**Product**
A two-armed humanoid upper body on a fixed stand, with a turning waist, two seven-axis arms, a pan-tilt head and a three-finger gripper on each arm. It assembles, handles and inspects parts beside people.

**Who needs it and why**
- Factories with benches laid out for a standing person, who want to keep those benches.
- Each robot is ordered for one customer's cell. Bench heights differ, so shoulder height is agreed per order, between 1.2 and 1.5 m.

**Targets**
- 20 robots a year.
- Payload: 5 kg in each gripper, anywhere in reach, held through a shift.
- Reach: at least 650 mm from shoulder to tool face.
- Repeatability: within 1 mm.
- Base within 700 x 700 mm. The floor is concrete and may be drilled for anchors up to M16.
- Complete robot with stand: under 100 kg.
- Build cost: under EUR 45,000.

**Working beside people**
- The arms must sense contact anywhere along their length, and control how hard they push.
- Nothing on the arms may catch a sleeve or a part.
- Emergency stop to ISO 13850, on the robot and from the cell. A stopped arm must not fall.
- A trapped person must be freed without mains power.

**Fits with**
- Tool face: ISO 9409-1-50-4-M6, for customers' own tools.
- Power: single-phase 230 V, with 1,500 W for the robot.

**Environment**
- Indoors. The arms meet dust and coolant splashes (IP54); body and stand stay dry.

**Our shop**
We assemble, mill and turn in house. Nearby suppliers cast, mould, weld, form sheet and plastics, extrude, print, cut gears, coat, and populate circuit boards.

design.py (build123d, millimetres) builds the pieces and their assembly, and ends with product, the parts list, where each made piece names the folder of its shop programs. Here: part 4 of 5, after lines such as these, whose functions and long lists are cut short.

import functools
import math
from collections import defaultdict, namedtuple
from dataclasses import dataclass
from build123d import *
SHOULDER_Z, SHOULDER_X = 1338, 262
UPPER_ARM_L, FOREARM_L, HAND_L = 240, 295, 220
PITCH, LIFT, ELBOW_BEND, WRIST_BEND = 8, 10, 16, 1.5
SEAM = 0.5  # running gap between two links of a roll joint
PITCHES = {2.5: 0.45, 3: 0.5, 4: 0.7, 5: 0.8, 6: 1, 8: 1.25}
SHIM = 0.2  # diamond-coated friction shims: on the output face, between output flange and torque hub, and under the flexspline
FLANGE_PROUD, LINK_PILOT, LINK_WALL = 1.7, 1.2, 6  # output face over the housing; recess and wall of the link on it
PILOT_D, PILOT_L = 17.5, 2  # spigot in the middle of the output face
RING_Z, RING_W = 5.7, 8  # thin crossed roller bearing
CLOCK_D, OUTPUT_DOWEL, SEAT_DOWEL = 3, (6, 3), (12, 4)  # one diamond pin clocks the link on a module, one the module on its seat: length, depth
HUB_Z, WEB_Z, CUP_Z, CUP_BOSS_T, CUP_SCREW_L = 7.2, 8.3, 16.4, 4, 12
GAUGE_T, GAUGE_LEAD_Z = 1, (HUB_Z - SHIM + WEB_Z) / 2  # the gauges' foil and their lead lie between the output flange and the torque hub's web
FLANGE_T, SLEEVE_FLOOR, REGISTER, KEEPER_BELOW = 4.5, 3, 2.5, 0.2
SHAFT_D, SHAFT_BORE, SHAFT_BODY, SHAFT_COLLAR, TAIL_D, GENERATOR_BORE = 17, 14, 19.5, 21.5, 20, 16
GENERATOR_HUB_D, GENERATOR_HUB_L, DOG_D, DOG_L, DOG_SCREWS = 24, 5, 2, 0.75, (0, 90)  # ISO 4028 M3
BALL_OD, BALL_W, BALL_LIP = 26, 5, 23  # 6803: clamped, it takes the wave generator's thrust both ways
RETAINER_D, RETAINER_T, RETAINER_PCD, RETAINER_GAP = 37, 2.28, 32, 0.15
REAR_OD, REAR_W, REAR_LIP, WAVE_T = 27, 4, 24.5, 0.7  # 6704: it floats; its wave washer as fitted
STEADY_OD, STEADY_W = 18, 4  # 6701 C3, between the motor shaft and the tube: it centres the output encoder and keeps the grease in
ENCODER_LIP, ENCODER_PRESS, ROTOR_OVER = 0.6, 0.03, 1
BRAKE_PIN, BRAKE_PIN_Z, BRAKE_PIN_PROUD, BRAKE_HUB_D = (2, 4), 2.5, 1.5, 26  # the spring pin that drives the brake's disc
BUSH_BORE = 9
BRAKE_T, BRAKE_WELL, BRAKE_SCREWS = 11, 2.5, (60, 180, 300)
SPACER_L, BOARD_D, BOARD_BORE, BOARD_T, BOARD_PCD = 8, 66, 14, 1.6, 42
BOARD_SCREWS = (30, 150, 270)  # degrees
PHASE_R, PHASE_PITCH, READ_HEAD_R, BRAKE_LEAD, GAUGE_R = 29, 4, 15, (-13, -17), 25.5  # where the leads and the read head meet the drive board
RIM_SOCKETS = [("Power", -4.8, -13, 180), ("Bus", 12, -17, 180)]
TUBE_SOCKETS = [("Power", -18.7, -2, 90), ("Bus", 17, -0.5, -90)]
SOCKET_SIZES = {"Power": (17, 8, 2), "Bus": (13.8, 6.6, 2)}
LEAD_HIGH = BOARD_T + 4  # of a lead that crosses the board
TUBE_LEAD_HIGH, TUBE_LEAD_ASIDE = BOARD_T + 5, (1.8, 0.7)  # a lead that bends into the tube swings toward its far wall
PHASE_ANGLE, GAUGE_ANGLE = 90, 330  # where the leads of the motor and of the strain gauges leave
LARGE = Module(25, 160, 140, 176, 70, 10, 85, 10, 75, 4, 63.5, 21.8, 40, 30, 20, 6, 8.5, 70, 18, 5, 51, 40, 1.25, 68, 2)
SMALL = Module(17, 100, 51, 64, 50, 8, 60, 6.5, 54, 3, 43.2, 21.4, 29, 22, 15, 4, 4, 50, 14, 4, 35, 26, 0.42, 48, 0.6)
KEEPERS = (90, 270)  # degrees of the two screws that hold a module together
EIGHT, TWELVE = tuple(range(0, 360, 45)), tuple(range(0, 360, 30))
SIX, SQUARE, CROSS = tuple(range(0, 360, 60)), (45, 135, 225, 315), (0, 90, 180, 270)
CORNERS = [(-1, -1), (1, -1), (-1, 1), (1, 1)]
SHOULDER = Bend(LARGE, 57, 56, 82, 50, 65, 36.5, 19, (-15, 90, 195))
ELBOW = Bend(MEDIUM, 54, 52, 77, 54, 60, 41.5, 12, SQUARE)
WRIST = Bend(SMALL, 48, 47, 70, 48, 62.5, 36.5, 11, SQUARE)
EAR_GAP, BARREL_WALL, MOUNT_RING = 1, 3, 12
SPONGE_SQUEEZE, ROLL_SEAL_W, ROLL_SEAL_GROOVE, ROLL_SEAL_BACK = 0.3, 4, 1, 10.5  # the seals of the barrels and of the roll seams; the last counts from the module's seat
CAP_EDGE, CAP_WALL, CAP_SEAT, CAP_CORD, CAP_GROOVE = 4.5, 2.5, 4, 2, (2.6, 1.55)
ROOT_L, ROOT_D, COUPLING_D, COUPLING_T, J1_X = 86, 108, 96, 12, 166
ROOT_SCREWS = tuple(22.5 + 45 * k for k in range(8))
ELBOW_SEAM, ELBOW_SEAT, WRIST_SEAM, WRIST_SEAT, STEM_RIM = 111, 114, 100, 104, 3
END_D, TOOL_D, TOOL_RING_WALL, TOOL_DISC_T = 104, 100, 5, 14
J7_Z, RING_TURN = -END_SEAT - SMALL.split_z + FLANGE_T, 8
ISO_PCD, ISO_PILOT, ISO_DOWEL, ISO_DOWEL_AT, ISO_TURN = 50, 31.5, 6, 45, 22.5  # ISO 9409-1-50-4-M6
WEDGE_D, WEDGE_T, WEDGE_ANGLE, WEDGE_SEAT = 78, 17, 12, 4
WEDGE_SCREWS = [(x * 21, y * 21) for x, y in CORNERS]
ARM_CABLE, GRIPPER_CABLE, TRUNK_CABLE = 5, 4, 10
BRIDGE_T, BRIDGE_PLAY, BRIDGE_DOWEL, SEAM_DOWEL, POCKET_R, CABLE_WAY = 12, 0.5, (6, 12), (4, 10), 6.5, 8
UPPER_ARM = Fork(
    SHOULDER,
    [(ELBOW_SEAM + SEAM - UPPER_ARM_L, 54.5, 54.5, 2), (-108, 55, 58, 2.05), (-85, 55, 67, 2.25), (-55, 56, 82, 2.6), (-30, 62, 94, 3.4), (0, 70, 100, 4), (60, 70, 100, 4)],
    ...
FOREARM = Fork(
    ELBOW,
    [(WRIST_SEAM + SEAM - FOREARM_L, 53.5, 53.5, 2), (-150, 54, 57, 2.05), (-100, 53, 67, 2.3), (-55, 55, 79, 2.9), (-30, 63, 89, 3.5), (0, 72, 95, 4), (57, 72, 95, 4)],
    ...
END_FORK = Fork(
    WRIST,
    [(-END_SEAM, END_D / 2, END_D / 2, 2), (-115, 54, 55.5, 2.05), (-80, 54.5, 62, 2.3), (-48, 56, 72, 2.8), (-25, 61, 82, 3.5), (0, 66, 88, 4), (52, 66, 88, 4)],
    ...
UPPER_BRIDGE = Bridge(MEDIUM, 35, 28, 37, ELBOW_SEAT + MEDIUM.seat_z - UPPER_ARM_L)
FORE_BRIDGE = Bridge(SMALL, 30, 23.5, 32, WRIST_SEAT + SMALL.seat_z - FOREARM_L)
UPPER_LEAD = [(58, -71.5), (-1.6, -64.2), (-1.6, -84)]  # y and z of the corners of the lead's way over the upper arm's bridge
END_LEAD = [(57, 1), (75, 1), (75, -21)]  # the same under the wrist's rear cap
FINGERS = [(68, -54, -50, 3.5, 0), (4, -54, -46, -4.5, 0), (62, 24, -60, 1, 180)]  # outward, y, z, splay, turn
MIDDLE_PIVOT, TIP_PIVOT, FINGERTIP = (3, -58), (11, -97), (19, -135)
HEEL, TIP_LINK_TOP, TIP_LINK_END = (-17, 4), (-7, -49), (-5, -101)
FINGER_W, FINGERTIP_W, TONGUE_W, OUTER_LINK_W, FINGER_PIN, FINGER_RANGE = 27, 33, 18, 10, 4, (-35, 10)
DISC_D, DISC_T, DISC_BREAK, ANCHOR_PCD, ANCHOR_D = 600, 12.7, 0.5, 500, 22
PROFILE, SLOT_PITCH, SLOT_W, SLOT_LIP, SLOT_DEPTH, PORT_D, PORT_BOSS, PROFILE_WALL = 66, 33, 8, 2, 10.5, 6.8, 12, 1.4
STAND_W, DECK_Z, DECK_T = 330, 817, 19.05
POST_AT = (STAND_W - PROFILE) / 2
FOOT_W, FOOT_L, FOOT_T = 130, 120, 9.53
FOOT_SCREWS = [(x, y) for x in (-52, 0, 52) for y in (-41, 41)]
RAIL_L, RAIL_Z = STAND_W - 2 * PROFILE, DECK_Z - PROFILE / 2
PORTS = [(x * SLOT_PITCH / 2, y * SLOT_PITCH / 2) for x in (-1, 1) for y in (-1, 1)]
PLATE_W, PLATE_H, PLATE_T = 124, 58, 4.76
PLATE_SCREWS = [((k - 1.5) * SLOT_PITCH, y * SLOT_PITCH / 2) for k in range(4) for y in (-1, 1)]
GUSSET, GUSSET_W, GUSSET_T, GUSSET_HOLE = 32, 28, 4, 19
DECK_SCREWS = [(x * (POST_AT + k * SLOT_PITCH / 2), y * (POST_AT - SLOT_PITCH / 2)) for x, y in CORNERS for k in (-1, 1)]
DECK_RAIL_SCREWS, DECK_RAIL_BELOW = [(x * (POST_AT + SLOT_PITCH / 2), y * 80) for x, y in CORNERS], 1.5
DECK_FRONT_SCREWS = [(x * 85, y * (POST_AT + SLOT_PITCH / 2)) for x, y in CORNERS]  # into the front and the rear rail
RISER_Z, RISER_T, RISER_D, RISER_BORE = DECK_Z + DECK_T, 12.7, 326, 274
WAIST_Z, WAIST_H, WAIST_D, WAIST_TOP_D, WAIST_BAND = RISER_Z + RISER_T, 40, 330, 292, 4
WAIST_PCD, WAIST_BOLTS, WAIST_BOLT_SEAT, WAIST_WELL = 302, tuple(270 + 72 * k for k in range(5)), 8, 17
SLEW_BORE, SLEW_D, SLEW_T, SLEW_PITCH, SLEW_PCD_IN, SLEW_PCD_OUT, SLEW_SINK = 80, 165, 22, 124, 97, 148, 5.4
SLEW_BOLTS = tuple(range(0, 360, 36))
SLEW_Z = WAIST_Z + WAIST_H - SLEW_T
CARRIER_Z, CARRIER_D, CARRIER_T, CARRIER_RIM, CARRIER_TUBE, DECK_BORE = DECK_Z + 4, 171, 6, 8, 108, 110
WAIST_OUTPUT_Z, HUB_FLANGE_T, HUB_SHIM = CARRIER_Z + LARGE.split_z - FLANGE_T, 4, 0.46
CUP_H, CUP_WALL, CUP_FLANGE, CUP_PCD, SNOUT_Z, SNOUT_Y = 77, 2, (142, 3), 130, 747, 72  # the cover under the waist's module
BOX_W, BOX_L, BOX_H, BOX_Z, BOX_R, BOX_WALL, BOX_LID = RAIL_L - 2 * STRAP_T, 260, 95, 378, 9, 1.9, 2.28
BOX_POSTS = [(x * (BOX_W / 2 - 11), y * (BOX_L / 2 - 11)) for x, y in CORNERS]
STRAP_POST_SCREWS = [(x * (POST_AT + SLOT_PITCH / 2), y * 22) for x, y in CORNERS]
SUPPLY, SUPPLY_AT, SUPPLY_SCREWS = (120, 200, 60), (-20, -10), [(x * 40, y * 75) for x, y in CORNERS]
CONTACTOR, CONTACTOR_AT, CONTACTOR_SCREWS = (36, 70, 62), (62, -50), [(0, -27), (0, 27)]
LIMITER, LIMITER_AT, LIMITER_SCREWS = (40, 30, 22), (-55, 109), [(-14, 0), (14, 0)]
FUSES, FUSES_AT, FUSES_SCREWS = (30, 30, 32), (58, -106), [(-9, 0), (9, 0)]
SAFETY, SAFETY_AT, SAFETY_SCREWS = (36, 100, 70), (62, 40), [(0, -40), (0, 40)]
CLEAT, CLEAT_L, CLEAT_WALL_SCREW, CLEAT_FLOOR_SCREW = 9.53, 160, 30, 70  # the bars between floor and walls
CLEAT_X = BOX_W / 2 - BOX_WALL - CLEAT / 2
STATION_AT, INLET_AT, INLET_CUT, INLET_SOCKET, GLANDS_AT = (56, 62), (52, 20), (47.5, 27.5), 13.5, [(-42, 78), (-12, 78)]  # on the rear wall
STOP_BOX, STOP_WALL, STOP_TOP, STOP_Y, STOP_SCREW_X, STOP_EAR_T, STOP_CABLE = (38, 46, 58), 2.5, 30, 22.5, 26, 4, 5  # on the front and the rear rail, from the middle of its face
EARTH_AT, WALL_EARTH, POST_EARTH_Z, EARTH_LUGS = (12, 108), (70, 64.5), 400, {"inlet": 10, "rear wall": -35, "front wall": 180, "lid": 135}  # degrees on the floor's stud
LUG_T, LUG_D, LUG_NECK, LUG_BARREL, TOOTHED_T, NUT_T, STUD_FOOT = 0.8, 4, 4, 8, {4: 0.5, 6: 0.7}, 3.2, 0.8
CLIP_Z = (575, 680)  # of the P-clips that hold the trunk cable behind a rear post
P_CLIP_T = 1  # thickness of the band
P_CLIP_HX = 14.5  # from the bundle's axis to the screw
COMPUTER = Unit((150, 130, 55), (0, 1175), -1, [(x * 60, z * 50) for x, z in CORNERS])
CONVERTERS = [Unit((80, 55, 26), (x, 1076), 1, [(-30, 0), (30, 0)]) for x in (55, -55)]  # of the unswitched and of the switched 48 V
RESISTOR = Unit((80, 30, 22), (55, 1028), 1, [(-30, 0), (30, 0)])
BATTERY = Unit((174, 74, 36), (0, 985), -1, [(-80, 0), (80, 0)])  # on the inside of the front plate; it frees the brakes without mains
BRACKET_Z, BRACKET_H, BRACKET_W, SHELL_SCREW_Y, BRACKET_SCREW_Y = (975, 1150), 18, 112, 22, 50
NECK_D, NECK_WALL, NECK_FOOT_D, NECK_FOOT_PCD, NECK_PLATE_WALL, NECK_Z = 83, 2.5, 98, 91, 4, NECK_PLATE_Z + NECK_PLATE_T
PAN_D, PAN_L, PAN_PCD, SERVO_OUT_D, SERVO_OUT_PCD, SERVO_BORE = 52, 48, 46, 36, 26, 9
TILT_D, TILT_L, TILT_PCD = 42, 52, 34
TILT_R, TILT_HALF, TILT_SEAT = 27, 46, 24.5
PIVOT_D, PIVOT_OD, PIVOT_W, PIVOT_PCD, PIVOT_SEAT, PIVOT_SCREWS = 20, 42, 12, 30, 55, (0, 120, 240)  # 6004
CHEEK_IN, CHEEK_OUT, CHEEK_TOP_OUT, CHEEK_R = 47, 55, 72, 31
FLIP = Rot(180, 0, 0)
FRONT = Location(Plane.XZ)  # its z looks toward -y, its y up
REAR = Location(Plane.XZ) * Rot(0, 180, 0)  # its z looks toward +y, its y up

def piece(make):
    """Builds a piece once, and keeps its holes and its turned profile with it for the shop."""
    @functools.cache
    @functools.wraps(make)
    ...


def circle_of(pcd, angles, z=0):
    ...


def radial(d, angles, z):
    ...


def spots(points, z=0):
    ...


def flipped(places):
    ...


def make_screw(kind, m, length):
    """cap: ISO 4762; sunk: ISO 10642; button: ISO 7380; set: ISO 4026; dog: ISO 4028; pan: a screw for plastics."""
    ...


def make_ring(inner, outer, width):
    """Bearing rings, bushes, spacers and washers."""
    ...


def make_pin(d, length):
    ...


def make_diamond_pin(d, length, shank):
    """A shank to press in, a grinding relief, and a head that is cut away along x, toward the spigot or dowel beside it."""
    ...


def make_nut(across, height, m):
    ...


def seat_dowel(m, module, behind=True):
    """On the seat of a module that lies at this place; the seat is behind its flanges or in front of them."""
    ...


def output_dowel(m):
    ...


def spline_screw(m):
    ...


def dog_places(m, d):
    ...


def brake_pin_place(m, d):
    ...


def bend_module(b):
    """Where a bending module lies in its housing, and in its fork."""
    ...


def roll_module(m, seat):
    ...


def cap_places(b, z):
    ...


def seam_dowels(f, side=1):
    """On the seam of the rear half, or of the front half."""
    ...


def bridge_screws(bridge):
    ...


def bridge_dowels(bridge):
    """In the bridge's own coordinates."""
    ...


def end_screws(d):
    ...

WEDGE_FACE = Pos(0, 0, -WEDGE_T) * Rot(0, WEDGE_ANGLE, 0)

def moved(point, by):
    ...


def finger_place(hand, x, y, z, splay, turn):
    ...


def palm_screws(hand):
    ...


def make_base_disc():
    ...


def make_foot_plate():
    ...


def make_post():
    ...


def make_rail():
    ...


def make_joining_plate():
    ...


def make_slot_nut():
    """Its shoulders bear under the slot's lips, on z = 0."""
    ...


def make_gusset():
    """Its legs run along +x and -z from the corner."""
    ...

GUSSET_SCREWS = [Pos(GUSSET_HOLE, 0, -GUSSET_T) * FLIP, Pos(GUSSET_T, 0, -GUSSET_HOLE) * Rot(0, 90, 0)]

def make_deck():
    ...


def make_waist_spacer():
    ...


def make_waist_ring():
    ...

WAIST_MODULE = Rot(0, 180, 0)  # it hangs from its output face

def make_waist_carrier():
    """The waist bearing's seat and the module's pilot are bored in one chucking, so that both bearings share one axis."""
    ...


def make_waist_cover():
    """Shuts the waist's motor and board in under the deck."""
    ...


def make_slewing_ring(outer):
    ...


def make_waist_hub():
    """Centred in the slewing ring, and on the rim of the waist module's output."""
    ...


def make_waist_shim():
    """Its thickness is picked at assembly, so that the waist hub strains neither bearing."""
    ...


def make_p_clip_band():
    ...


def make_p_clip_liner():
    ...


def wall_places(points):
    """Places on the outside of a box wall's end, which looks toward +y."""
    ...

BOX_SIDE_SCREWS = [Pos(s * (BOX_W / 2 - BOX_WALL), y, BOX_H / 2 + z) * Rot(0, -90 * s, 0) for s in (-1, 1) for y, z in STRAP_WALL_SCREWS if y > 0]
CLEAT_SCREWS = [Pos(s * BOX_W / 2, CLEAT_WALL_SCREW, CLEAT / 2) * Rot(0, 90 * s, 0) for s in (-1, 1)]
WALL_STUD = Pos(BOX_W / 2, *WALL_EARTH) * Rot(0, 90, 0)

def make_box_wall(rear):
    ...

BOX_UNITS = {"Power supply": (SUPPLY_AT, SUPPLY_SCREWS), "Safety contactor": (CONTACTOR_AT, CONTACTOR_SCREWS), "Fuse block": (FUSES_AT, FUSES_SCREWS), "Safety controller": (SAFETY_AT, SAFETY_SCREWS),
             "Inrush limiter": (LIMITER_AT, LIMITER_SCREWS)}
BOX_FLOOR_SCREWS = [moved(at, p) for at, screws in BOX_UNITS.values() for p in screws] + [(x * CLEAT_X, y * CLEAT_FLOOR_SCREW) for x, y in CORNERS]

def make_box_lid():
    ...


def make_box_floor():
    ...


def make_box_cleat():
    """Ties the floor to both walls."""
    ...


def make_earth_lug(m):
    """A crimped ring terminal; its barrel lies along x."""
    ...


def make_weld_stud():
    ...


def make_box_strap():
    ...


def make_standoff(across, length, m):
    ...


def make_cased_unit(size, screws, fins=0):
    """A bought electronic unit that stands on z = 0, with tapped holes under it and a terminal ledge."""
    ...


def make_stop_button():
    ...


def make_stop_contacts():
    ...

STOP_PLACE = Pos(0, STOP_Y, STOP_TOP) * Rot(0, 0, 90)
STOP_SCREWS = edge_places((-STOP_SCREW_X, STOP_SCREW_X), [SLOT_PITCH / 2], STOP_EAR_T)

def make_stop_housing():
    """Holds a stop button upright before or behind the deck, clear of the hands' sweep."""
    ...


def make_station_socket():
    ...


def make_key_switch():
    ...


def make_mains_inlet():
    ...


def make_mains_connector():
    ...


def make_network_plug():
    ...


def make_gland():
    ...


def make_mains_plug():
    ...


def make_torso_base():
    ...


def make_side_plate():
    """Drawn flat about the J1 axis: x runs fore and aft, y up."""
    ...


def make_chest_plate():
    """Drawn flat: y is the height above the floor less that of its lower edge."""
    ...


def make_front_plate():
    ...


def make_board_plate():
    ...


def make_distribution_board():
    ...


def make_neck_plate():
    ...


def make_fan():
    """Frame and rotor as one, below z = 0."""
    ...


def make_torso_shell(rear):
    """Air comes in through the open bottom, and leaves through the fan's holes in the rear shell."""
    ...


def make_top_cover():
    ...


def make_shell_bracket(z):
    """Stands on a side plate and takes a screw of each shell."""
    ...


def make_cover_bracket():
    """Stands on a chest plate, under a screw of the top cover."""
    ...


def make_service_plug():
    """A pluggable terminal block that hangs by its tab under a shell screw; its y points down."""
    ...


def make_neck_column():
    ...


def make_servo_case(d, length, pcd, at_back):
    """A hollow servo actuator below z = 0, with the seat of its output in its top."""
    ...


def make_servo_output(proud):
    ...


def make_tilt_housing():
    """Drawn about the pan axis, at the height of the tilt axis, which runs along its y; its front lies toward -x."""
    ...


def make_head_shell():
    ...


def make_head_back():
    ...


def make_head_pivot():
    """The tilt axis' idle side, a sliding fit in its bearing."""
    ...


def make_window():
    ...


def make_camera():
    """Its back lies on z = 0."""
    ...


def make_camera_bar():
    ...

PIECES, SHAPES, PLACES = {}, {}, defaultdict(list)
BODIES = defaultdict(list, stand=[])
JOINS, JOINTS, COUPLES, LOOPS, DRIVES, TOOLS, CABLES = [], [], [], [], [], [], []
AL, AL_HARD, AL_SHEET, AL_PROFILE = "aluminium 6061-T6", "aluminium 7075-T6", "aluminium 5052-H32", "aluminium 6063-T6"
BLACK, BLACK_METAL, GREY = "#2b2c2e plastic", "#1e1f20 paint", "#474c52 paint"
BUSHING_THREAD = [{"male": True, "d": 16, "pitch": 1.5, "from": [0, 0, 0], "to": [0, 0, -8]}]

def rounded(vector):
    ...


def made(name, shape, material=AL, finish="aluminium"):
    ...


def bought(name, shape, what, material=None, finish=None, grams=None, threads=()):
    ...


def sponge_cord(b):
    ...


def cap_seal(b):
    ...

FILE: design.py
def list_body_pieces():
    made("Base disc", make_base_disc(), AL, "#333333 paint")
    made("Foot plate", make_foot_plate())
    made("Post", make_post(), AL_PROFILE)
    made("Rail", make_rail(), AL_PROFILE)
    made("Joining plate", make_joining_plate())
    made("Deck", make_deck(), AL, BLACK_METAL)
    made("Waist spacer", make_waist_spacer(), AL, "#555555 paint")
    made("Waist ring", make_waist_ring())
    made("Waist carrier", make_waist_carrier())
    made("Waist cover", make_waist_cover(), "PA12", BLACK)
    made("Stop housing", make_stop_housing(), "PA12", "#e8c51c paint")
    made("Waist hub", make_waist_hub())
    made("Waist shim", make_waist_shim(), AL_SHEET)
    made("Box front", make_box_wall(False), AL_SHEET, "#111111 paint")
    made("Box rear", make_box_wall(True), AL_SHEET, "#111111 paint")
    made("Box lid", make_box_lid(), AL_SHEET, "#222222 paint")
    made("Box floor", make_box_floor(), AL_SHEET, "#111111 paint")
    made("Box strap", make_box_strap(), AL, "#111111 paint")
    made("Box cleat", make_box_cleat())
    made("Torso base", make_torso_base())
    made("Side plate", make_side_plate())
    made("Chest plate", make_chest_plate())
    made("Board plate", make_board_plate(), AL_SHEET)
    made("Front plate", make_front_plate(), AL_SHEET)
    made("Neck plate", make_neck_plate())
    made("Distribution board", make_distribution_board(), "FR4", "green")
    made("Front shell", make_torso_shell(False), "ABS", GREY)
    made("Rear shell", make_torso_shell(True), "ABS", GREY)
    made("Top cover", make_top_cover(), "ABS", BLACK)
    made("Lower shell bracket", make_shell_bracket(BRACKET_Z[0]), "PA12", BLACK)
    made("Upper shell bracket", make_shell_bracket(BRACKET_Z[1]), "PA12", BLACK)
    made("Cover bracket", make_cover_bracket(), "PA12", BLACK)
    made("Neck column", make_neck_column())
    made("Tilt housing", make_tilt_housing())
    made("Head shell", make_head_shell(), "PA12", BLACK)
    made("Head back", make_head_back(), "PA12", BLACK)
    made("Head pivot", make_head_pivot(), AL, BLACK_METAL)
    made("Window", make_window(), "acrylic", "clear")
    made("Camera bar", make_camera_bar(), AL_SHEET)
    bought("Slot nut", make_slot_nut(), "T-slot nut for profile, slot 8, M6, steel", "steel", "zinc steel", 11)
    bought("Gusset", make_gusset(), "die-cast corner bracket 32 x 32 x 28 for profile, slot 8", "aluminium", "aluminium", 24)
    bought("Washer M8", make_ring(8.4, 16, 1.6), "ISO7089 M8")
    bearing = "bolted crossed roller bearing 80 x 165 x 22, static 50.9 kN"
    bought("Waist bearing outer", make_slewing_ring(True), bearing, "bearing steel", "ground steel", 1500)
    bought("Waist bearing inner", make_slewing_ring(False), bearing, "bearing steel", "ground steel", 1100)
    bought("Box standoff", make_standoff(7, BOX_H, 4), f"hexagon standoff M4 x {BOX_H}, tapped at both ends", "aluminium", "aluminium", 11)
    bought("Board standoff", make_standoff(5.5, 10, 3), "hexagon standoff M3 x 10, tapped through", "brass", "nickel", 1.6)
    bought("Power supply", make_cased_unit(SUPPLY, tuple(SUPPLY_SCREWS), 9), "enclosed power supply 230 V to 48 V 1500 W, 32 A, 90% efficient, with fan", "aluminium", "aluminium", 1800)
    bought("Safety contactor", make_cased_unit(CONTACTOR, tuple(CONTACTOR_SCREWS)), "two-channel safety contactor 48 V DC 50 A", "PA6", "grey plastic", 230)
    bought("Inrush limiter", make_cased_unit(LIMITER, tuple(LIMITER_SCREWS)), "DC inrush current limiter 48 V 50 A, 4.7 ohm, bridged after 0.1 s", "aluminium", "aluminium", 50)
    bought("Fuse block", make_cased_unit(FUSES, tuple(FUSES_SCREWS)), "four-way blade fuse block 58 V with negative bar and fuses of 30 A, 10 A, 5 A and 1 A", "PA6", "black plastic", 35)
    bought("Safety controller", make_cased_unit(SAFETY, tuple(SAFETY_SCREWS)), "safety controller 24 to 48 V 4 W, two channels, category 4, with two network ports", "aluminium", "aluminium", 190)
    bought("Station socket", make_station_socket(), "M12 panel socket, 8 poles, A-coded, 60 V 2 A", "brass", "nickel", 16, BUSHING_THREAD)
    bought("Brake key switch", make_key_switch(), "key switch 16 mm, spring return, 24 V 5 A", "zinc", "nickel", 25, BUSHING_THREAD)
    for m, t in TOOTHED_T.items():
        bought(f"Toothed washer M{m}", make_ring(m + 0.3, 2 * m, t), f"serrated lock washer DIN 6798 A, M{m}", "steel", "zinc steel", 0.2)
        bought(f"Earth lug M{m}", make_earth_lug(m), f"crimp ring terminal M{m} for 1.5 mm2", "copper", "tin", 0.8)
    bought("Earth stud", make_weld_stud(), "weld stud ISO 13918 PT, M4 x 10, aluminium", AL_SHEET, "aluminium", 0.4,
           [{"male": True, "d": 4, "pitch": PITCHES[4], "from": [0, 0, 10], "to": [0, 0, STUD_FOOT]}])
    bought("Fan", make_fan(), "axial fan 80 x 80 x 25 with ribbed corners, 24 V 2.4 W, 64 m3/h", "PA6", "black plastic", 74)
    clip = "P-clip 10 mm, band 15 wide, rubber-lined steel, M6"
    bought("P-clip band", piece(make_p_clip_band)(), clip, "zinc steel", "zinc steel", 9.3)
    bought("P-clip liner", piece(make_p_clip_liner)(), clip, "rubber", "black rubber", 1.5)
    PIECES["P-clip liner"]["flexible"] = True
    bought("Washer M6", make_ring(6.4, 12, 1.6), "ISO7089 M6")
    bought("Mains connector", make_mains_connector(), "moulded cord connector C13, 250 V 10 A", "PVC", "black plastic", 25)
    bought("Network plug", make_network_plug(), "RJ45 plug with boot", "PVC", "black plastic", 4)
    for name, unit, what, grams, fins in (("Computer", COMPUTER, "fanless industrial computer 24 V 45 W, with Ethernet, GMSL2 and three CAN FD ports", 950, 12),
                                          ("Converter", CONVERTERS[0], "DC converter 48 V to 24 V 300 W, 90% efficient", 210, 0),
                                          ("Braking resistor", RESISTOR, "aluminium-housed resistor 4.7 ohm 100 W with thermal fuse 150 C", 110, 0),
                                          ("Release battery", BATTERY, "nickel-metal hydride battery 24 V 2 Ah, cased, with 5 A fuse", 700, 0)):
        bought(name, make_cased_unit(unit.size, tuple(unit.screws), fins), what, "aluminium", "aluminium", grams)
    stop = "emergency stop button 22 mm, 30 mm head, 2 NC"
    bought("Stop button", make_stop_button(), stop, "PA6", "red plastic", 30)
    bought("Stop contacts", make_stop_contacts(), stop, "PA6", "black plastic", 35)
    bought("Mains inlet", make_mains_inlet(), "fused and switched mains inlet C14, 250 V 10 A, snap-in", "PA6", "black plastic", 28)
    bought("Cable gland", make_gland(), "cable gland M16 x 1.5, cable 4.5 to 10 mm, nylon", "PA6", "black plastic", 6, BUSHING_THREAD)
    bought("Gland nut", make_nut(22, 5, 16), "lock nut M16 x 1.5", "PA6", "black plastic", 1, [{"male": False, "d": 16, "pitch": 1.5, "from": [0, 0, 5], "to": [0, 0, 0]}])
    bought("Nut M4", make_nut(7, NUT_T, 4), "ISO4032 M4")
    bought("Mains plug", make_mains_plug(), "moulded mains plug 250 V 16 A, earthed", "PVC", "black plastic", 45)
    bought("Cable tie", make_ring(26, 29, 7), "nylon cable tie 7 x 200", "PA6", "white plastic", 1.5)
    bought("Service plug", make_service_plug(), "pluggable terminal block, 6 poles, with fixing tab", "PA6", "#2f9e4f plastic", 9)
    for name, d, length, pcd, proud, rated, grams in (("Pan", PAN_D, PAN_L, PAN_PCD, NECK_PLATE_WALL + SEAM, 5, 300), ("Tilt", TILT_D, TILT_L, TILT_PCD, CHEEK_IN - TILT_HALF, 3.5, 220)):
        servo = f"hollow servo actuator {d} x {length} with strain wave gear 100 to 1, encoder and driver, 24 V, {rated} N m"
        bought(f"{name} actuator", make_servo_case(d, length, pcd, name == "Tilt"), servo, "aluminium", BLACK_METAL, grams)
        bought(f"{name} actuator output", make_servo_output(proud), servo, "steel", "steel", 45)
    bought("Head bearing outer", make_ring(27.5, PIVOT_OD, PIVOT_W), "BEARING 6004")
    bought("Head bearing inner", make_ring(PIVOT_D, 27, PIVOT_W), "BEARING 6004")
    bought("Stereo camera", make_camera(), "stereo depth camera 90 x 25 x 25, GMSL2 with its supply on the coax, 12 V 3.5 W", "aluminium", "#10141a paint", 72)


# ================================================================ putting it together
ARMS = ((1, "left"), (-1, "right"))  # the robot's own left lies at +x
X, Y, Z = Vector(1, 0, 0), Vector(0, 1, 0), Vector(0, 0, 1)


def point(place, *at):
    return rounded((place * Pos(*at)).position)


def heading(place, way=Z):
    return rounded((place * Pos(way)).position - place.position)


def copy_of(name, place, body):
    PLACES[name].append(place)
    BODIES[body].append(f"{name}-{len(PLACES[name])}")
    return BODIES[body][-1]


class Bench:
    """The steps in which one assembly goes together. A piece comes along way, in the coordinates of its own place."""

    def __init__(self, body):
        self.body, self.steps = body, []

    def unit(self, parts, way=Z, travel=150):
        names = [copy_of(name, place, body or self.body) for name, place, body in parts]
        self.steps.append({"put": names, "from": heading(parts[0][1], way), "travel": travel} if self.steps else {"put": names})
        return names

    def put(self, name, place, way=Z, body=None, join=None, travel=150):
        copy, = self.unit([(name, place, body)], way, travel)
        if join:
            JOINS.append([copy, *join])
        return copy

    def each(self, name, places, way=Z, body=None, travel=150):
        by_way = defaultdict(list)
        for place in places:
            by_way[tuple(round(v, 2) for v in heading(place, way))].append((name, place, body))
        return [copy for parts in by_way.values() for copy in self.unit(parts, way, travel)]

    def screws(self, kind, m, length, places, frame=Location(), body=None, travel=0):
        title, standard = {"cap": ("Screw", "ISO4762 M"), "sunk": ("Countersunk screw", "ISO10642 M"), "button": ("Button screw", "ISO7380 M"),
                           "set": ("Set screw", "ISO4026 M"), "pan": ("Tapping screw", "TAPPING ")}[kind]
        name = f"{title} {'' if kind == 'pan' else 'M'}{m}x{length}"
        if name not in PIECES:
            bright = (kind, m, length) in (("cap", 6, 14), ("cap", 6, 20), ("cap", 8, 80), ("sunk", 4, 16), ("button", 3, 5))
            bought(name, make_screw(kind, m, length), f"{standard}{m}x{length}", finish="stainless steel" if bright else "blackened steel")
        return self.each(name, [frame * p for p in places], Z, body, travel or length + 10)

    def dowels(self, d, length, depth, places, holder, frame=Location(), body=None, diamond=False):
        name = f"{'Diamond' if diamond else 'Dowel'} pin {d}x{length}"
        if name not in PIECES and diamond:
            bought(name, make_diamond_pin(d, length, depth), f"diamond locating pin {d} x {length}, round shank {depth} long, hardened and ground", "alloy steel", "ground steel")
        elif name not in PIECES:
            bought(name, make_pin(d, length), f"ISO2338 {d}x{length}")
        JOINS.extend([pin, holder, "press"] for pin in self.each(name, [frame * p * Pos(0, 0, -depth) for p in places], Z, body, length + 10))

    def group(self, label, bench, place, way=Z, travel=200):
        self.steps += [{"group": label, "steps": bench.steps}, {"put": [f"@{label}"], "from": heading(place, way), "travel": travel}]


def hinge(name, on, moves, place, way=Z, span=None, **more):
    JOINTS.append({"name": name, "type": "hinge", "on": on, "moves": moves, "at": point(place, 0, 0, 0), "axis": heading(place, way), **({"range": list(span)} if span else {}), **more})


def cable(d, corners, finish="black rubber"):
    """A cable along straights between corners (body, place, x, y, z), each rounded to 3.3 diameters."""
    bodies, spots_ = [c[0] for c in corners], [(c[1] * Pos(*c[2:])).position for c in corners]
    legs = [b - a for a, b in zip(spots_, spots_[1:])]
    wants = [0, *(3.3 * d * math.tan(math.radians(u.get_angle(v)) / 2) for u, v in zip(legs, legs[1:])), 0]
    through = [[bodies[0], rounded(spots_[0]), rounded(legs[0].normalized())]]
    for k in range(1, len(legs)):
        cut = wants[k] * min(1, *(0.97 * legs[j].length / (wants[j] + wants[j + 1] + 1e-9) for j in (k - 1, k)))
        for leg, s in ((legs[k - 1], -1), (legs[k], 1)) if cut > 0.5 else ((legs[k], 0),):
            through.append([bodies[k], rounded(spots_[k] + leg.normalized() * cut * s), rounded(leg.normalized())])
    CABLES.append({"d": d, "finish": finish, "through": through + [[bodies[-1], rounded(spots_[-1]), rounded(legs[-1].normalized())]]})


def on(body, place, *points):
    return [(body, place, *p) for p in points]


Built = namedtuple("Built", "bench m case out fixed turning")


def joint_module(name, m, case, out, fixed, turning, speed, sense):
    """One joint's drive. case, out: the bodies of its housing and its output, at the places fixed and turning.
    sense: 1 if the joint's axis is the module's +z and the output is what moves, or if both are the other way round."""
    n, rotor = m.size, f"{name} rotor"
    shaft = Bench(rotor)
    spindle = shaft.put(f"Motor shaft {n}", fixed)
    carrier = shaft.put(f"Rotor hub {n}", fixed, -Z, join=(spindle, "glue"))
    magnets = shaft.put(f"Rotor {n}", fixed, join=(carrier, "glue"))
    outer, _ = shaft.unit([(f"Steady bearing {which}", fixed * Pos(0, 0, m.tail_z - STEADY_W), body) for which, body in (("outer", rotor), ("inner", out))])
    JOINS.append([outer, spindle, "press"])

    motor = Bench(case)
    housing = motor.put(f"Motor housing {n}", fixed)
    _, front = motor.unit([(f"Motor bearing {which}", fixed * Pos(0, 0, m.floor_z - BALL_W), body) for which, body in (("outer", case), ("inner", rotor))])
    motor.put("Bearing retainer", fixed * Pos(0, 0, m.floor_z))
    motor.screws("sunk", 3, 8, flipped(circle_of(RETAINER_PCD, BOARD_SCREWS, m.split_z + KEEPER_BELOW)), fixed)
    stator = motor.put(f"Stator {n}", fixed, join=(housing, "glue"))
    motor.group(f"{name} shaft", shaft, fixed)
    _, rear = motor.unit([(f"Tail bearing {which}", fixed * Pos(0, 0, m.rear_ball_z), body) for which, body in (("outer", case), ("inner", rotor))])
    JOINS.extend([inner, spindle, "press"] for inner in (front, rear))
    motor.put("Wave washer", fixed * Pos(0, 0, m.rear_ball_z + REAR_W))
    shield = motor.put(f"End shield {n}", fixed)
    motor.put("Lead sleeve", fixed * Pos(0, m.lead_r, m.shield_z - 1), join=(shield, "press"))
    motor.screws("cap", 2.5, 10, circle_of(m.shield_pcd, BOARD_SCREWS, m.brake_z), fixed)
    motor.put("Brake pin", fixed * brake_pin_place(m, TAIL_D + 2 * (BRAKE_PIN_PROUD - BRAKE_PIN[1])), body=rotor, join=(spindle, "press"), travel=50)
    motor.unit([(f"Brake body {n}", fixed * Pos(0, 0, m.brake_z), case), (f"Brake disc {n}", fixed * Pos(0, 0, m.brake_z), rotor)])
    motor.screws("cap", 2.5, 12, circle_of(m.brake_pcd, BRAKE_SCREWS, m.brake_z + BRAKE_T - BRAKE_WELL), fixed)
    motor.put("Motor encoder ring", fixed * Pos(0, 0, m.tail_z), body=rotor, join=(spindle, "press"))
    generator = motor.put(f"Wave generator {n}", fixed, -Z, rotor)
    motor.each("Dog point screw", [fixed * p for p in dog_places(m, GENERATOR_BORE + 2 * (5 - DOG_L))], body=rotor, travel=50)
    motor.put(f"Circular spline {n}", fixed, -Z)
    motor.put(f"Clamp sleeve {n}", fixed, -Z)
    motor.screws("cap", m.screw, spline_screw(m), flipped(circle_of(m.spline_pcd, TWELVE, m.spline_z - SLEEVE_FLOOR)), fixed, travel=45)

    hub = Bench(out)
    spokes = hub.put(f"Torque hub {n}", turning)
    hub.put(f"Strain gauges {n}", turning, -Z, join=(spokes, "glue"))

    module = Bench(case)
    gear = module.put(f"Gear housing {n}", fixed)
    module.put(f"Lip seal {n}", fixed * Pos(0, 0, FLANGE_PROUD + 0.2), -Z, join=(gear, "press"))
    module.unit([(f"Output bearing {n} outer", fixed * Pos(0, 0, RING_Z), case), (f"Output bearing {n} inner", turning * Pos(0, 0, RING_Z), out)])
    module.put(f"Inner ring shim {n}", turning * Pos(0, 0, RING_Z + RING_W), body=out)
    module.group(f"{name} hub", hub, fixed)
    module.put(f"Hub shim {n}", turning * Pos(0, 0, HUB_Z - SHIM), -Z, out)
    flange = module.put(f"Output flange {n}", turning, -Z, out)
    module.screws("sunk", 4, 12, flipped(circle_of(m.output_pcd, KEEPERS, SHIM + KEEPER_BELOW)), turning, out)
    module.dowels(CLOCK_D, *OUTPUT_DOWEL, output_dowel(m), flange, turning, out, diamond=True)
    module.put(f"Output shim {n}", turning, -Z, out)
    module.put(f"Cup shim {n}", turning * Pos(0, 0, CUP_Z - SHIM), body=out)
    cup = module.put(f"Flexspline {n}", turning, body=out)
    module.screws("cap", m.boss_screw, CUP_SCREW_L, circle_of(m.boss_pcd, EIGHT, CUP_Z + CUP_BOSS_T), turning, out, 45)
    tube = module.put(f"Cable tube {n}", turning, body=out, join=(flange, "press"))
    module.put("Cable bush", turning * Pos(0, 0, -PILOT_L), -Z, out, (flange, "press"))
    module.put(f"Bearing shim {n}", fixed * Pos(0, 0, RING_Z + RING_W))
    module.put(f"Reducer O-ring {n}", fixed * Pos(0, 0, m.split_z - REGISTER - 0.6))
    module.group(f"{name} motor", motor, fixed)
    module.screws("sunk", 3, 8, circle_of(m.keeper_pcd, KEEPERS, m.seat_z - KEEPER_BELOW), fixed)
    module.put("Output encoder ring", turning * Pos(0, 0, m.tube_top), body=out, join=(tube, "press"))
    module.put("Cable bush", turning * Pos(0, 0, m.tube_top + ENCODER_LIP) * FLIP, -Z, out, (tube, "press"))
    module.each("Board spacer", [fixed * p for p in circle_of(BOARD_PCD, BOARD_SCREWS, m.brake_z + BRAKE_T)])
    board = Bench(case)
    laminate = board.put("Drive board", fixed * Pos(0, 0, m.board_z))
    board.put("Encoder read head", fixed * Pos(0, 0, m.board_z), -Z, join=(laminate, "solder"))
    for kind, x, y, turn in RIM_SOCKETS + TUBE_SOCKETS:
        board.put(f"{kind} socket", fixed * Pos(x, y, m.board_z + BOARD_T) * Rot(0, 0, turn), join=(laminate, "solder"), travel=20)
    module.group(f"{name} board", board, fixed)
    module.screws("cap", 2.5, 16, circle_of(BOARD_PCD, BOARD_SCREWS, m.board_z + BOARD_T), fixed)

    hinge(rotor, case, rotor, fixed)
    COUPLES.append({"follows": rotor, "drive": name, "ratio": -sense * m.ratio, "between": [generator, cup], "unit": True})
    # Rated is the motor's all-day torque through the gearing; what lies between it and the peak speeds the arm up.
    DRIVES.append({"joint": name, "by": [stator, magnets], "rated": m.rated, "peak": m.peak, "speed": speed, "brake": True})
    for k in (-1, 0, 1):  # the three phases
        lead = (0.9 * k, m.lead_r + (-0.5 if k else 1))
        cable(1.6, on(case, fixed, (*lead, m.stator_z + m.stack + m.end_turns), (*lead, m.brake_z + BRAKE_T + 1), (k * PHASE_PITCH, PHASE_R, m.board_z)), "red rubber")
    for lead in (moved(BRAKE_LEAD, (x, 0)) for x in (-0.75, 0.75)):
        cable(1.2, on(case, fixed, (*lead, m.brake_z + BRAKE_T), (*lead, m.board_z)), "blue rubber")
    way, r = Rot(0, 0, GAUGE_ANGLE), BUSH_BORE / 2 - 0.6
    cable(1, on(out, turning * way, (m.gauge_bore / 2, 0, GAUGE_LEAD_Z), (r, 0, GAUGE_LEAD_Z), (r, 0, 25))
          + on(case, fixed * way, (r, 0, m.board_z - 8), *((x, 0, m.board_z + BOARD_T + 1) for x in (r, GAUGE_R))), "white rubber")
    return Built(module, m, case, out, fixed, turning)


def rim_plug(j):
    """From the rim of a module's board across it, to the sockets that look that way."""
    _, x, y, _ = RIM_SOCKETS[1]
    return on(j.case, j.fixed, (2, 18, j.m.board_z + LEAD_HIGH), (x, y + SOCKET_SIZES["Bus"][1] / 2, j.m.board_z + LEAD_HIGH))


def through_tube(j):
    """From the other two sockets of a module's board down its tube to the output face."""
    z, (_, x, y, _) = j.m.board_z, TUBE_SOCKETS[0]
    return on(j.case, j.fixed, (x + 2, y, z + TUBE_LEAD_HIGH), (*TUBE_LEAD_ASIDE, z + TUBE_LEAD_HIGH), (*TUBE_LEAD_ASIDE, z - 16)) + on(j.out, j.turning, (0, 0, 20))


def along_barrel(j):
    """From a housing's stem past the motor of its bending module to that board."""
    m = j.m
    return on(j.case, j.fixed, (0, m.mount_pcd / 2 + 0.5, m.seat_z + MOUNT_RING + 8), (0, m.mount_pcd / 2 + 0.5, m.board_z + LEAD_HIGH)) + rim_plug(j)


def out_of_ear(f, body, fork):
    """From a bending module's output under the rear cap and through the ear into the fork."""
    (y, z), (end_y, end_z) = f.way
    slope = (z - end_z) / (y - end_y)
    corners = [(0, *corner) for corner in END_LEAD] if f is END_FORK else [(0, y - z / slope, 0)]
    return on(body, fork, *corners)


def bend_housing(name, title, b, body, out, housing, fork, speed, arm=""):
    bench = Bench(body)
    shell = bench.put(f"{title} housing {arm}".strip(), housing)
    j = joint_module(name, b.module, body, out, housing * bend_module(b), fork * bend_module(b), speed, -1)
    bench.dowels(CLOCK_D, *SEAT_DOWEL, seat_dowel(j.m, j.fixed), shell, diamond=True)
    bench.group(f"{name} module", j.bench, housing, Y)
    bench.screws("cap", 4, 16, flipped(circle_of(j.m.mount_pcd, j.m.bolts, j.m.split_z - FLANGE_T)), j.fixed, travel=65)
    bench.put(f"{title} barrel seal", housing * REAR * Pos(0, 0, b.half - 1 - sponge_cord(b) / 2), join=(shell, "press"))
    bench.put(f"{title} idler hub", housing * FRONT * Pos(0, 0, b.half), join=(shell, "press"))
    return bench, j


def roll_drive(bench, name, title, bridge, out, housing, seat, speed):
    m = bridge.module
    place, shell = housing * roll_module(m, seat), bench.steps[0]["put"][0]
    j = joint_module(name, m, bench.body, out, place, place, speed, 1)
    bench.dowels(CLOCK_D, *SEAT_DOWEL, seat_dowel(m, place), shell, diamond=True)
    bench.group(f"{name} module", j.bench, housing)
    bench.screws("cap", 4, 16, flipped(circle_of(m.mount_pcd, m.bolts, m.split_z - FLANGE_T)), j.fixed, travel=65)
    seal = bench.put(f"{title} roll seal", housing * Pos(0, 0, seat + ROLL_SEAL_BACK) * FLIP, -Z, out)
    plate = Bench(out)
    holder = plate.put(f"{title} bridge", place * FLIP)
    for k, diamond in enumerate((False, True)):  # each edge has one of either kind
        plate.dowels(*BRIDGE_DOWEL, BRIDGE_DOWEL[1] / 2, bridge_dowels(bridge)[k::2], holder, place * FLIP, diamond=diamond)
    bench.group(f"{name} bridge", plate, housing)
    bench.screws("cap", 4, 20, circle_of(m.output_pcd, m.bolts, LINK_WALL), place * FLIP, out)
    return j, seal


def close_fork(main, label, f, halves, caps, body, inner_body, fork, hand, held, bridge=None, seal=None):
    """The rear half goes on the output, what it holds is laid in, and the front half shuts it, on a bead of liquid gasket that is not drawn."""
    b = f.bend
    back = Bench(body)
    rear = back.put(halves[1], fork)
    back.dowels(*SEAM_DOWEL, SEAM_DOWEL[1] / 2, seam_dowels(f), rear, fork)
    main.group(f"{label} rear", back, fork, Y, 150)
    main.screws("cap", 4, 20, circle_of(b.module.output_pcd, b.module.bolts, b.output + LINK_WALL), fork * REAR, body)
    main.group(f"{label} contents", held, fork, -Y)
    if bridge:
        JOINS.append([seal, rear, "clamp"])
        main.screws("cap", 5, 16, bridge_screws(bridge), fork, body, 55)
    else:
        main.screws("sunk", 4, 12, end_screws(END_D + 0.4), fork, body)
    front = Bench(body)
    half = front.put(halves[0], fork)
    seat = fork * FRONT * Pos(0, 0, b.half + EAR_GAP)
    outer, _ = front.unit([("Ear bearing outer", seat, body), ("Ear bearing inner", seat, inner_body)], -Z)
    JOINS.append([outer, half, "press"])
    main.group(f"{label} front", front, fork, -Y)
    for x, z, seat in f.ties:
        main.screws("cap", 4, 5 * math.ceil((seat + 7.5) / 5), [REAR * Pos(-hand * x, z, seat)], fork, body, 110)
    for facing, name in zip((FRONT, REAR), caps):
        cap, place = Bench(body), fork * facing * Pos(0, 0, b.ear)
        cap.put(name, place)
        cap.put(cap_seal(b), place * Pos(0, 0, CAP_GROOVE[1] / 2), -Z)
        main.group(f"{label} {'front' if facing is FRONT else 'rear'} cap", cap, place)
        main.screws("cap", 2.5, 10, cap_places(b, b.ear + CAP_SEAT), fork * facing, body, 35)


def gripper(main, s, arm, hand_body, palm):
    parts = [(f"Gripper palm {arm}", palm, hand_body)]
    for k, finger in enumerate(FINGERS):
        name, place = f"{arm} finger {k + 1}", palm * finger_place(s, *finger)
        first, middle, tip, outer, link = (f"{name} {part}" for part in ("first", "middle", "tip", "outer link", "tip link"))
        parts += [("Finger drive", place, hand_body), ("First phalanx", place, first), ("Middle phalanx", place, middle), ("Fingertip", place, tip),
                  ("Finger pad", place, tip), ("Outer finger link", place, outer), ("Fingertip link", place, link)]
        hinge(name, hand_body, first, place, X, FINGER_RANGE)
        for body, carrier, pivot in ((middle, first, MIDDLE_PIVOT), (tip, middle, TIP_PIVOT), (outer, hand_body, HEEL), (link, first, TIP_LINK_TOP)):
            hinge(f"{body} pivot", carrier, body, place * Pos(0, *pivot), X)
        for pair, pivot in (([outer, middle], moved(MIDDLE_PIVOT, HEEL)), ([link, tip], TIP_LINK_END)):
            LOOPS.append({"between": pair, "at": point(place, 0, *pivot), "axis": heading(place, X)})
    names = main.unit(parts, -Z, 40)
    for k in range(len(FINGERS)):
        DRIVES.append({"joint": f"{arm} finger {k + 1}", "by": names[1 + 7 * k:3 + 7 * k], "rated": 4, "peak": 6, "speed": 60})
    main.screws("cap", 4, 16, flipped(spots(WEDGE_SCREWS, -10)), palm, hand_body, 190)
    main.screws("button", 3, 5, palm_screws(s), palm, hand_body, 45)

def shoulder_drive(main, s, arm):
    fixed = Location(Plane((s * J1_X, 0, SHOULDER_Z), x_dir=(0, -s, 0), z_dir=(-s, 0, 0)))
    turning, m, body = fixed * Rot(0, 0, s * PITCH), LARGE, f"{arm} shoulder"
    j = joint_module(f"{arm} shoulder pitch", m, "torso", body, fixed, turning, 90, s)
    main.dowels(CLOCK_D, *SEAT_DOWEL, seat_dowel(m, fixed), f"Side plate-{1 + (s > 0)}", body="torso", diamond=True)
    main.group(f"{arm} shoulder pitch module", j.bench, fixed, -Z)
    main.screws("cap", 4, 16, flipped(circle_of(m.mount_pcd, m.bolts, m.split_z - FLANGE_T)), fixed, "torso", 65)
    main.put("Shoulder coupling", turning * FLIP, body=body)
    main.screws("cap", 4, 20, circle_of(m.output_pcd, m.bolts, LINK_WALL), turning * FLIP, body)
    return j


def build_arm(main, s, arm, j1):
    shoulder, upper, elbow, fore, wrist, end, hand = (f"{arm} {link}" for link in ("shoulder", "upper arm", "elbow", "forearm", "wrist", "end link", "hand"))
    centre = Pos(0, 0, SHOULDER_Z) * Rot(-PITCH, 0, 0) * Pos(s * SHOULDER_X, 0, 0)
    at_shoulder, at_upper = centre * Rot(0, -90 * s, 0), centre * Rot(0, -LIFT * s, 0)
    at_elbow = at_upper * Pos(0, 0, -UPPER_ARM_L)
    at_fore = at_elbow * Rot(0, ELBOW_BEND * s, 0)
    at_wrist = at_fore * Pos(0, 0, -FOREARM_L)
    at_end = at_wrist * Rot(0, -WRIST_BEND * s, 0)
    at_tool = at_end * Pos(0, 0, -HAND_L) * Rot(0, 0, -ISO_TURN)

    def about(turn, low, high):
        return sorted((s * (low - turn), s * (high - turn)))

    hinge(f"{arm} shoulder pitch", "torso", shoulder, centre, -X, (-180 - PITCH, 180 - PITCH))
    hinge(f"{arm} shoulder lift", shoulder, upper, at_upper, Y, about(90 - LIFT, -100, 100))
    hinge(f"{arm} upper arm roll", upper, elbow, at_elbow, Z, (-180, 180))
    hinge(f"{arm} elbow bend", elbow, fore, at_fore, Y, about(ELBOW_BEND, -120, 120))
    hinge(f"{arm} forearm roll", fore, wrist, at_wrist, Z, (-180, 180))
    hinge(f"{arm} wrist bend", wrist, end, at_end, Y, about(-WRIST_BEND, -110, 110))
    hinge(f"{arm} tool roll", end, hand, at_tool, Z, (-360, 360))

    bench, j2 = bend_housing(f"{arm} shoulder lift", "Shoulder", SHOULDER, shoulder, upper, at_shoulder, at_upper, 90)
    main.group(shoulder, bench, at_shoulder, -Z)
    main.screws("sunk", 4, 16, radial(ROOT_D, ROOT_SCREWS, ROOT_L - COUPLING_T / 2), at_shoulder, shoulder)

    bench, j4 = bend_housing(f"{arm} elbow bend", "Elbow", ELBOW, elbow, fore, at_elbow, at_fore, 90, arm)
    j3, seal = roll_drive(bench, f"{arm} upper arm roll", "Upper arm", UPPER_BRIDGE, upper, at_elbow, ELBOW_SEAT, 90)
    other = "right" if arm == "left" else "left"
    close_fork(main, upper, UPPER_ARM, ("Upper arm front", "Upper arm rear"), (f"Shoulder cap {arm}", f"Shoulder cap {other}"), upper, shoulder, at_upper, 1, bench, UPPER_BRIDGE, seal)

    bench, j6 = bend_housing(f"{arm} wrist bend", "Wrist", WRIST, wrist, end, at_wrist, at_end, 180)
    j5, seal = roll_drive(bench, f"{arm} forearm roll", "Forearm", FORE_BRIDGE, fore, at_wrist, WRIST_SEAT, 180)
    close_fork(main, fore, FOREARM, (f"Forearm front {arm}", f"Forearm rear {arm}"), ("Elbow cap",) * 2, fore, elbow, at_fore, s, bench, FORE_BRIDGE, seal)

    bench, m = Bench(end), SMALL
    housing, flange = bench.put("End housing", at_end), at_tool * Rot(0, 0, 90 - 90 * s)
    j7 = joint_module(f"{arm} tool roll", m, end, hand, at_end * Pos(0, 0, J7_Z), flange * Pos(0, 0, HAND_L + J7_Z), 180, 1)
    bench.dowels(CLOCK_D, *SEAT_DOWEL, seat_dowel(m, j7.fixed, behind=False), housing, diamond=True)
    bench.group(f"{arm} tool roll module", j7.bench, at_end)
    bench.screws("cap", 4, 16, circle_of(m.mount_pcd, m.bolts, m.seat_z), j7.fixed, travel=75)
    close_fork(main, end, END_FORK, ("End fork front", "End fork rear"), ("Wrist cap",) * 2, end, wrist, at_end, 1, bench)

    main.put("Tool flange", flange, -Z, hand)
    main.screws("cap", 4, 20, flipped(circle_of(m.output_pcd, m.bolts, -LINK_WALL)), j7.turning, hand, 55)
    sleeve = at_tool * Rot(0, 0, ISO_TURN + s * RING_TURN)
    main.put("Tool ring", sleeve, -Z, hand)
    main.screws("set", 4, 5, radial(TOOL_D - 0.05, SIX, 9), sleeve, hand)
    wedge = at_tool * Rot(0, 0, ISO_TURN + 90 - 90 * s)
    bench = Bench(hand)
    coupling = bench.put("Gripper coupling", wedge)
    bench.dowels(ISO_DOWEL, 2 * ISO_DOWEL, ISO_DOWEL, circle_of(ISO_PCD, [ISO_DOWEL_AT]), coupling, wedge, diamond=True)
    main.group(f"{arm} gripper coupling", bench, wedge, -Z)
    main.screws("cap", 6, 14, flipped(circle_of(ISO_PCD, CROSS, -WEDGE_SEAT)), wedge, hand, 40)
    palm = wedge * WEDGE_FACE * Rot(0, 0, 90 * s - 90)
    gripper(main, s, arm, hand, palm)
    TOOLS.append({"on": f"Tool flange-{len(PLACES['Tool flange'])}", "at": point(palm, s * 45, -15, -140), "payload_kg": 5})

    d = ARM_CABLE  # a loose, tied bundle of twelve PTFE wires that twists in the tubes, with a power plug and a bus plug at each end; drawn as one cable
    cable(d, through_tube(j1) + on(shoulder, at_shoulder, (0, 0, 78)) + along_barrel(j2))
    for first, f, body, fork, second, corners in ((j2, UPPER_ARM, upper, at_upper, j3, UPPER_LEAD), (j4, FOREARM, fore, at_fore, j5, [FOREARM.way[1], (0, -112)])):
        way = [(0, *corner) for corner in corners]
        cable(d, through_tube(first) + out_of_ear(f, body, fork) + on(body, fork, *way) + through_tube(second)[::-1])
    for first, second in ((j3, j4), (j5, j6)):
        cable(d, rim_plug(first)[::-1] + on(second.case, second.fixed, (0, BOARD_D / 2 + 5, second.m.board_z + LEAD_HIGH)) + rim_plug(second))
    cable(d, through_tube(j6) + out_of_ear(END_FORK, end, at_end) + on(end, at_end, (0, *END_FORK.way[1]), (0, 41, J7_Z + m.board_z + LEAD_HIGH)) + rim_plug(j7))
    cable(GRIPPER_CABLE, through_tube(j7) + on(hand, at_tool, (0, 0, -5)) + on(hand, palm, (0, 0, -12)))  # ground, the gripper's 24 V and the bus; its plug's 48 V poles stay empty


def slot_nuts(bench, faces, travel):
    """Slides nuts into a profile's slots from its end; each face place has z outward and x along the slot, toward that end."""
    bench.each("Slot nut", [p * Pos(0, 0, -SLOT_LIP) for p in faces], X, travel=travel)


def facing(at, out, along):
    return Location(Plane(at, x_dir=along, z_dir=out))


CLIP_PLACES = [facing((SLOT_PITCH / 2 - POST_AT, STAND_W / 2, z), Y, -Z) for z in CLIP_Z]
POST_EARTH = facing((SLOT_PITCH / 2 - POST_AT, STAND_W / 2, POST_EARTH_Z), Y, -Z)
STOP_FRAME = Pos(0, STAND_W / 2, RAIL_Z)


def earth_stack(bench, place, *parts, m=4):
    """Lays toothed washers, nuts and lugs (given by their angle) on each other. Gives the place on top, and where each lug's lead begins."""
    leads = []
    for part in parts:
        name, high = {"washer": (f"Toothed washer M{m}", TOOTHED_T[m]), "nut": (f"Nut M{m}", NUT_T)}.get(part, (f"Earth lug M{m}", LUG_T))
        turned_to = place if isinstance(part, str) else place * Rot(0, 0, part)
        bench.put(name, turned_to, travel=20)
        if not isinstance(part, str):
            leads.append(on("stand", turned_to, *((m + LUG_NECK + x, 0, LUG_D / 2) for x in (2, LUG_BARREL + 10))))
        place = place * Pos(0, 0, high)
    return place, leads


def build_stand(main):
    inner, outer, slot = POST_AT - PROFILE / 2, STAND_W / 2, POST_AT + SLOT_PITCH / 2
    levels = (RAIL_Z - SLOT_PITCH / 2, RAIL_Z + SLOT_PITCH / 2)
    strap_z, under = BOX_Z + BOX_H / 2, DECK_Z - PROFILE
    main.put("Base disc", Location())
    for k, (x, y) in enumerate(CORNERS):
        bench, foot = Bench("stand"), Pos(x * POST_AT, y * POST_AT, DISC_T)
        bench.put("Post", foot * Pos(0, 0, FOOT_T) * Rot(0, 0, 90 + 90 * y))
        bench.put("Foot plate", foot, -Z)
        bench.screws("sunk", 8, 25, flipped(spots(PORTS)), foot)
        slot_nuts(bench, [facing((x * inner, y * slot, z), (-x, 0, 0), Z) for z in (strap_z - 22, strap_z + 22, under - GUSSET_HOLE)]
                  + [facing((x * POST_AT + dx, y * outer, RAIL_Z + dz), (0, y, 0), Z) for dx, dz in PORTS] + [p * Rot(0, 0, 180) for p in (*CLIP_PLACES, POST_EARTH) if x < 0 < y], 480)
        main.group(f"post {k + 1}", bench, foot)
        main.screws("cap", 6, 20, spots(FOOT_SCREWS, FOOT_T), foot)
    for place in CLIP_PLACES:
        main.unit([(name, place * Pos(0, P_CLIP_HX, 0) * Rot(0, 0, -90), "stand") for name in ("P-clip band", "P-clip liner")])
    legs = [p * Pos(0, 0, 2 * P_CLIP_T + 0.2) for p in CLIP_PLACES]
    main.each("Washer M6", legs)
    main.screws("button", 6, 12, [p * Pos(0, 0, 1.6) for p in legs])
    build_box(main)
    for s in (-1, 1):
        bench = Bench("stand")
        bench.put("Rail", Pos(-inner, s * POST_AT, RAIL_Z) * Rot(0, 90, 0))
        slot_nuts(bench, [facing((x * (inner - (k + 0.5) * SLOT_PITCH), s * outer, z), (0, s, 0), X) for x in (-1, 1) for k in (0, 1) for z in levels]
                  + [facing((x * (inner - GUSSET_HOLE), s * slot, under), -Z, X) for x in (-1, 1)]
                  + [facing((x, y, DECK_Z), Z, X) for x, y in DECK_FRONT_SCREWS if y * s > 0]
                  + [facing((x * STOP_SCREW_X, s * outer, levels[1]), (0, s, 0), X) for x in (-1, 1)], 220)
        main.group(f"{'front' if s < 0 else 'rear'} rail", bench, Location())
        ends = [facing((x * outer, s * slot, levels[1]), (x, 0, 0), Y) for x in (-1, 1)]
        main.each("Washer M8", ends)
        main.screws("cap", 8, 80, [p * Pos(0, 0, 1.6) for p in ends])
        for x in (-1, 1):
            plate = facing((x * inner, s * outer, RAIL_Z), (0, s, 0), X)
            main.put("Joining plate", plate)
            main.screws("button", 6, 12, spots(PLATE_SCREWS, PLATE_T), plate)
            corner = Pos(x * inner, s * slot, under) * Rot(0, 0, 90 + 90 * x)
            main.put("Gusset", corner, Y * -s * x)
            main.screws("button", 6, 12, GUSSET_SCREWS, corner, travel=45)
        bench = Bench("stand")
        bench.put("Rail", Pos(s * POST_AT, -inner, RAIL_Z) * Rot(-90, 0, 0))
        slot_nuts(bench, [facing((x, y, DECK_Z), Z, Y) for x, y in DECK_RAIL_SCREWS if x * s > 0], 220)
        main.group(f"side rail {s + 2}", bench, Location())

    for side, frame in (("rear", STOP_FRAME), ("front", Rot(0, 0, 180) * STOP_FRAME)):
        bench, stop = Bench("stand"), frame * STOP_PLACE
        bench.put("Stop housing", frame)
        bench.put("Stop contacts", stop * Pos(0, 0, -STOP_WALL), -X, travel=60)
        bench.put("Stop button", stop, travel=40)
        main.group(f"{side} stop button", bench, frame, Y)
        main.screws("button", 6, 12, STOP_SCREWS, frame, travel=60)

    m, deck = LARGE, Pos(0, 0, DECK_Z)
    main.put("Deck", deck)
    main.screws("sunk", 8, 35, spots(DECK_SCREWS, DECK_T), deck)
    main.screws("sunk", 6, 25, spots(DECK_RAIL_SCREWS + DECK_FRONT_SCREWS, DECK_T - DECK_RAIL_BELOW), deck)
    main.put("Waist spacer", Pos(0, 0, RISER_Z))
    main.put("Waist ring", Pos(0, 0, WAIST_Z))
    main.screws("cap", 8, 35, circle_of(WAIST_PCD, WAIST_BOLTS, WAIST_Z + WAIST_BOLT_SEAT), travel=70)
    bench, place = Bench("stand"), Pos(0, 0, WAIST_OUTPUT_Z) * WAIST_MODULE
    carrier = bench.put("Waist carrier", Pos(0, 0, CARRIER_Z))
    waist = joint_module("waist", m, "stand", "torso", place, place, 90, -1)
    hinge("waist", "stand", "torso", deck, Z, (-180, 180))
    bench.dowels(CLOCK_D, *SEAT_DOWEL, seat_dowel(m, place, behind=False), carrier, diamond=True)
    bench.group("waist module", waist.bench, place)
    bench.screws("cap", 4, 16, circle_of(m.mount_pcd, m.bolts, m.seat_z), place, travel=85)
    main.group("waist drive", bench, deck)
    main.unit([("Waist bearing outer", Pos(0, 0, SLEW_Z), "stand"), ("Waist bearing inner", Pos(0, 0, SLEW_Z), "torso")])
    main.screws("cap", 5, 30, circle_of(SLEW_PCD_OUT, SLEW_BOLTS, SLEW_Z + SLEW_T - SLEW_SINK))
    main.put("Waist shim", Pos(0, 0, SLEW_Z + SLEW_T), body="torso")
    main.put("Waist hub", Pos(0, 0, WAIST_OUTPUT_Z), body="torso")
    main.screws("cap", 4, 20, circle_of(m.output_pcd, m.bolts, WAIST_OUTPUT_Z + LINK_WALL), body="torso", travel=55)
    main.put("Waist cover", deck, -Z, travel=90)
    main.screws("cap", 4, 10, flipped(circle_of(CUP_PCD, SQUARE, -CUP_FLANGE[1])), deck, travel=90)
    return waist


def build_box(main):
    box, bench, floor, lid, wall_leads = Pos(0, 0, BOX_Z), Bench("stand"), Bench("stand"), Bench("stand"), []
    bench.put("Box rear", box)
    bench.put("Box front", box * Rot(0, 0, 180), Y)
    straps = [box * facing((s * BOX_W / 2, 0, BOX_H / 2), (s, 0, 0), Y) for s in (-1, 1)]
    bench.each("Box strap", straps)
    halves = [box * Rot(0, 0, turn) for turn in (0, 180)]
    for half in halves:
        bench.screws("button", 4, 8, BOX_SIDE_SCREWS, half)
        bench.screws("button", 4, 12, [WALL_STUD], half)
        wall_leads += earth_stack(bench, half * WALL_STUD * Pos(0, 0, -BOX_WALL) * FLIP, "washer", "nut", 0, "washer", "nut")[1]
    inlet, station = (box * p for p in wall_places([INLET_AT, STATION_AT]))
    bench.put("Mains inlet", inlet, join=("Box rear-1", "snap"))
    bench.put("Station socket", station)
    bench.each("Cable gland", [box * p for p in wall_places(GLANDS_AT)])
    bench.each("Gland nut", [box * p * Pos(0, 0, -BOX_WALL - 5) for p in wall_places([*GLANDS_AT, STATION_AT])], -Z, travel=20)

    floor.put("Box floor", box * Pos(0, 0, -BOX_LID))
    top, (outside,) = earth_stack(floor, box * Pos(*EARTH_AT, -BOX_LID) * FLIP, "washer", -90)
    floor.screws("button", 4, 16, [top])
    leads = dict(zip(EARTH_LUGS, earth_stack(floor, box * Pos(*EARTH_AT), "washer", "nut", *EARTH_LUGS.values(), "washer", "nut")[1]))
    for name, (at, _) in BOX_UNITS.items():
        floor.put(name, box * Pos(*at))
    floor.each("Box standoff", [box * p for p in spots(BOX_POSTS)])
    floor.each("Box cleat", [box * Pos(s * CLEAT_X, 0, CLEAT / 2) * Rot(90, 0, 0) for s in (-1, 1)], Y)
    floor.screws("button", 4, 8, flipped(spots(BOX_FLOOR_SCREWS + BOX_POSTS, -BOX_LID)), box)
    bench.group("box floor", floor, box, -Z)
    for half in halves:
        bench.screws("button", 4, 8, CLEAT_SCREWS, half)

    stud = box * Pos(*EARTH_AT, BOX_H) * FLIP
    sheet = lid.put("Box lid", box * Pos(0, 0, BOX_H))
    lid.put("Earth stud", stud, join=(sheet, "weld"), travel=20)
    _, (lid_lead,) = earth_stack(lid, stud * Pos(0, 0, STUD_FOOT), 180, "washer", "nut")
    bench.group("box lid", lid, box)
    bench.screws("button", 4, 8, spots(BOX_POSTS, BOX_H + BOX_LID), box)
    main.group("box", bench, box, Y, 400)
    for strap in straps:
        main.screws("cap", 6, 14, flipped(spots(STRAP_POST_SCREWS)), strap)
    top, (post_lead,) = earth_stack(main, POST_EARTH, "washer", -90, m=6)
    main.screws("button", 6, 10, [top])
    # Earth: from the inlet to the floor's stud, and from there to each wall, the lid and a rear post. The coat is masked under each washer and lug.
    inside, (stud_y, _), side = functools.partial(on, "stand", box), WALL_EARTH, CLEAT_X - 0.6
    for way in (leads["inlet"] + inside((52, 96, 8), (66, 96, 12), (66, BOX_L / 2 - 24, 12)),
                leads["rear wall"] + inside((60, 95, 5), (side, 96, 16), (side, stud_y, 26)) + wall_leads[0][::-1],
                leads["front wall"] + inside((-30, 102, 28), (-side, 98, 28), (-side, -stud_y, 22)) + wall_leads[1][::-1],
                leads["lid"] + inside((-30, 122, 30), (-28, 100, 50), (-28, 108, 88)) + lid_lead[::-1],
                outside + inside((0, 152, -6), (-60, 168, 8)) + post_lead[::-1]):
        cable(2.5, way, "#9acd32 rubber")
    main.put("Mains connector", inlet * Pos(-INLET_SOCKET, 0, 3), join=("Mains inlet-1", "press"))  # held by the grip of its contacts
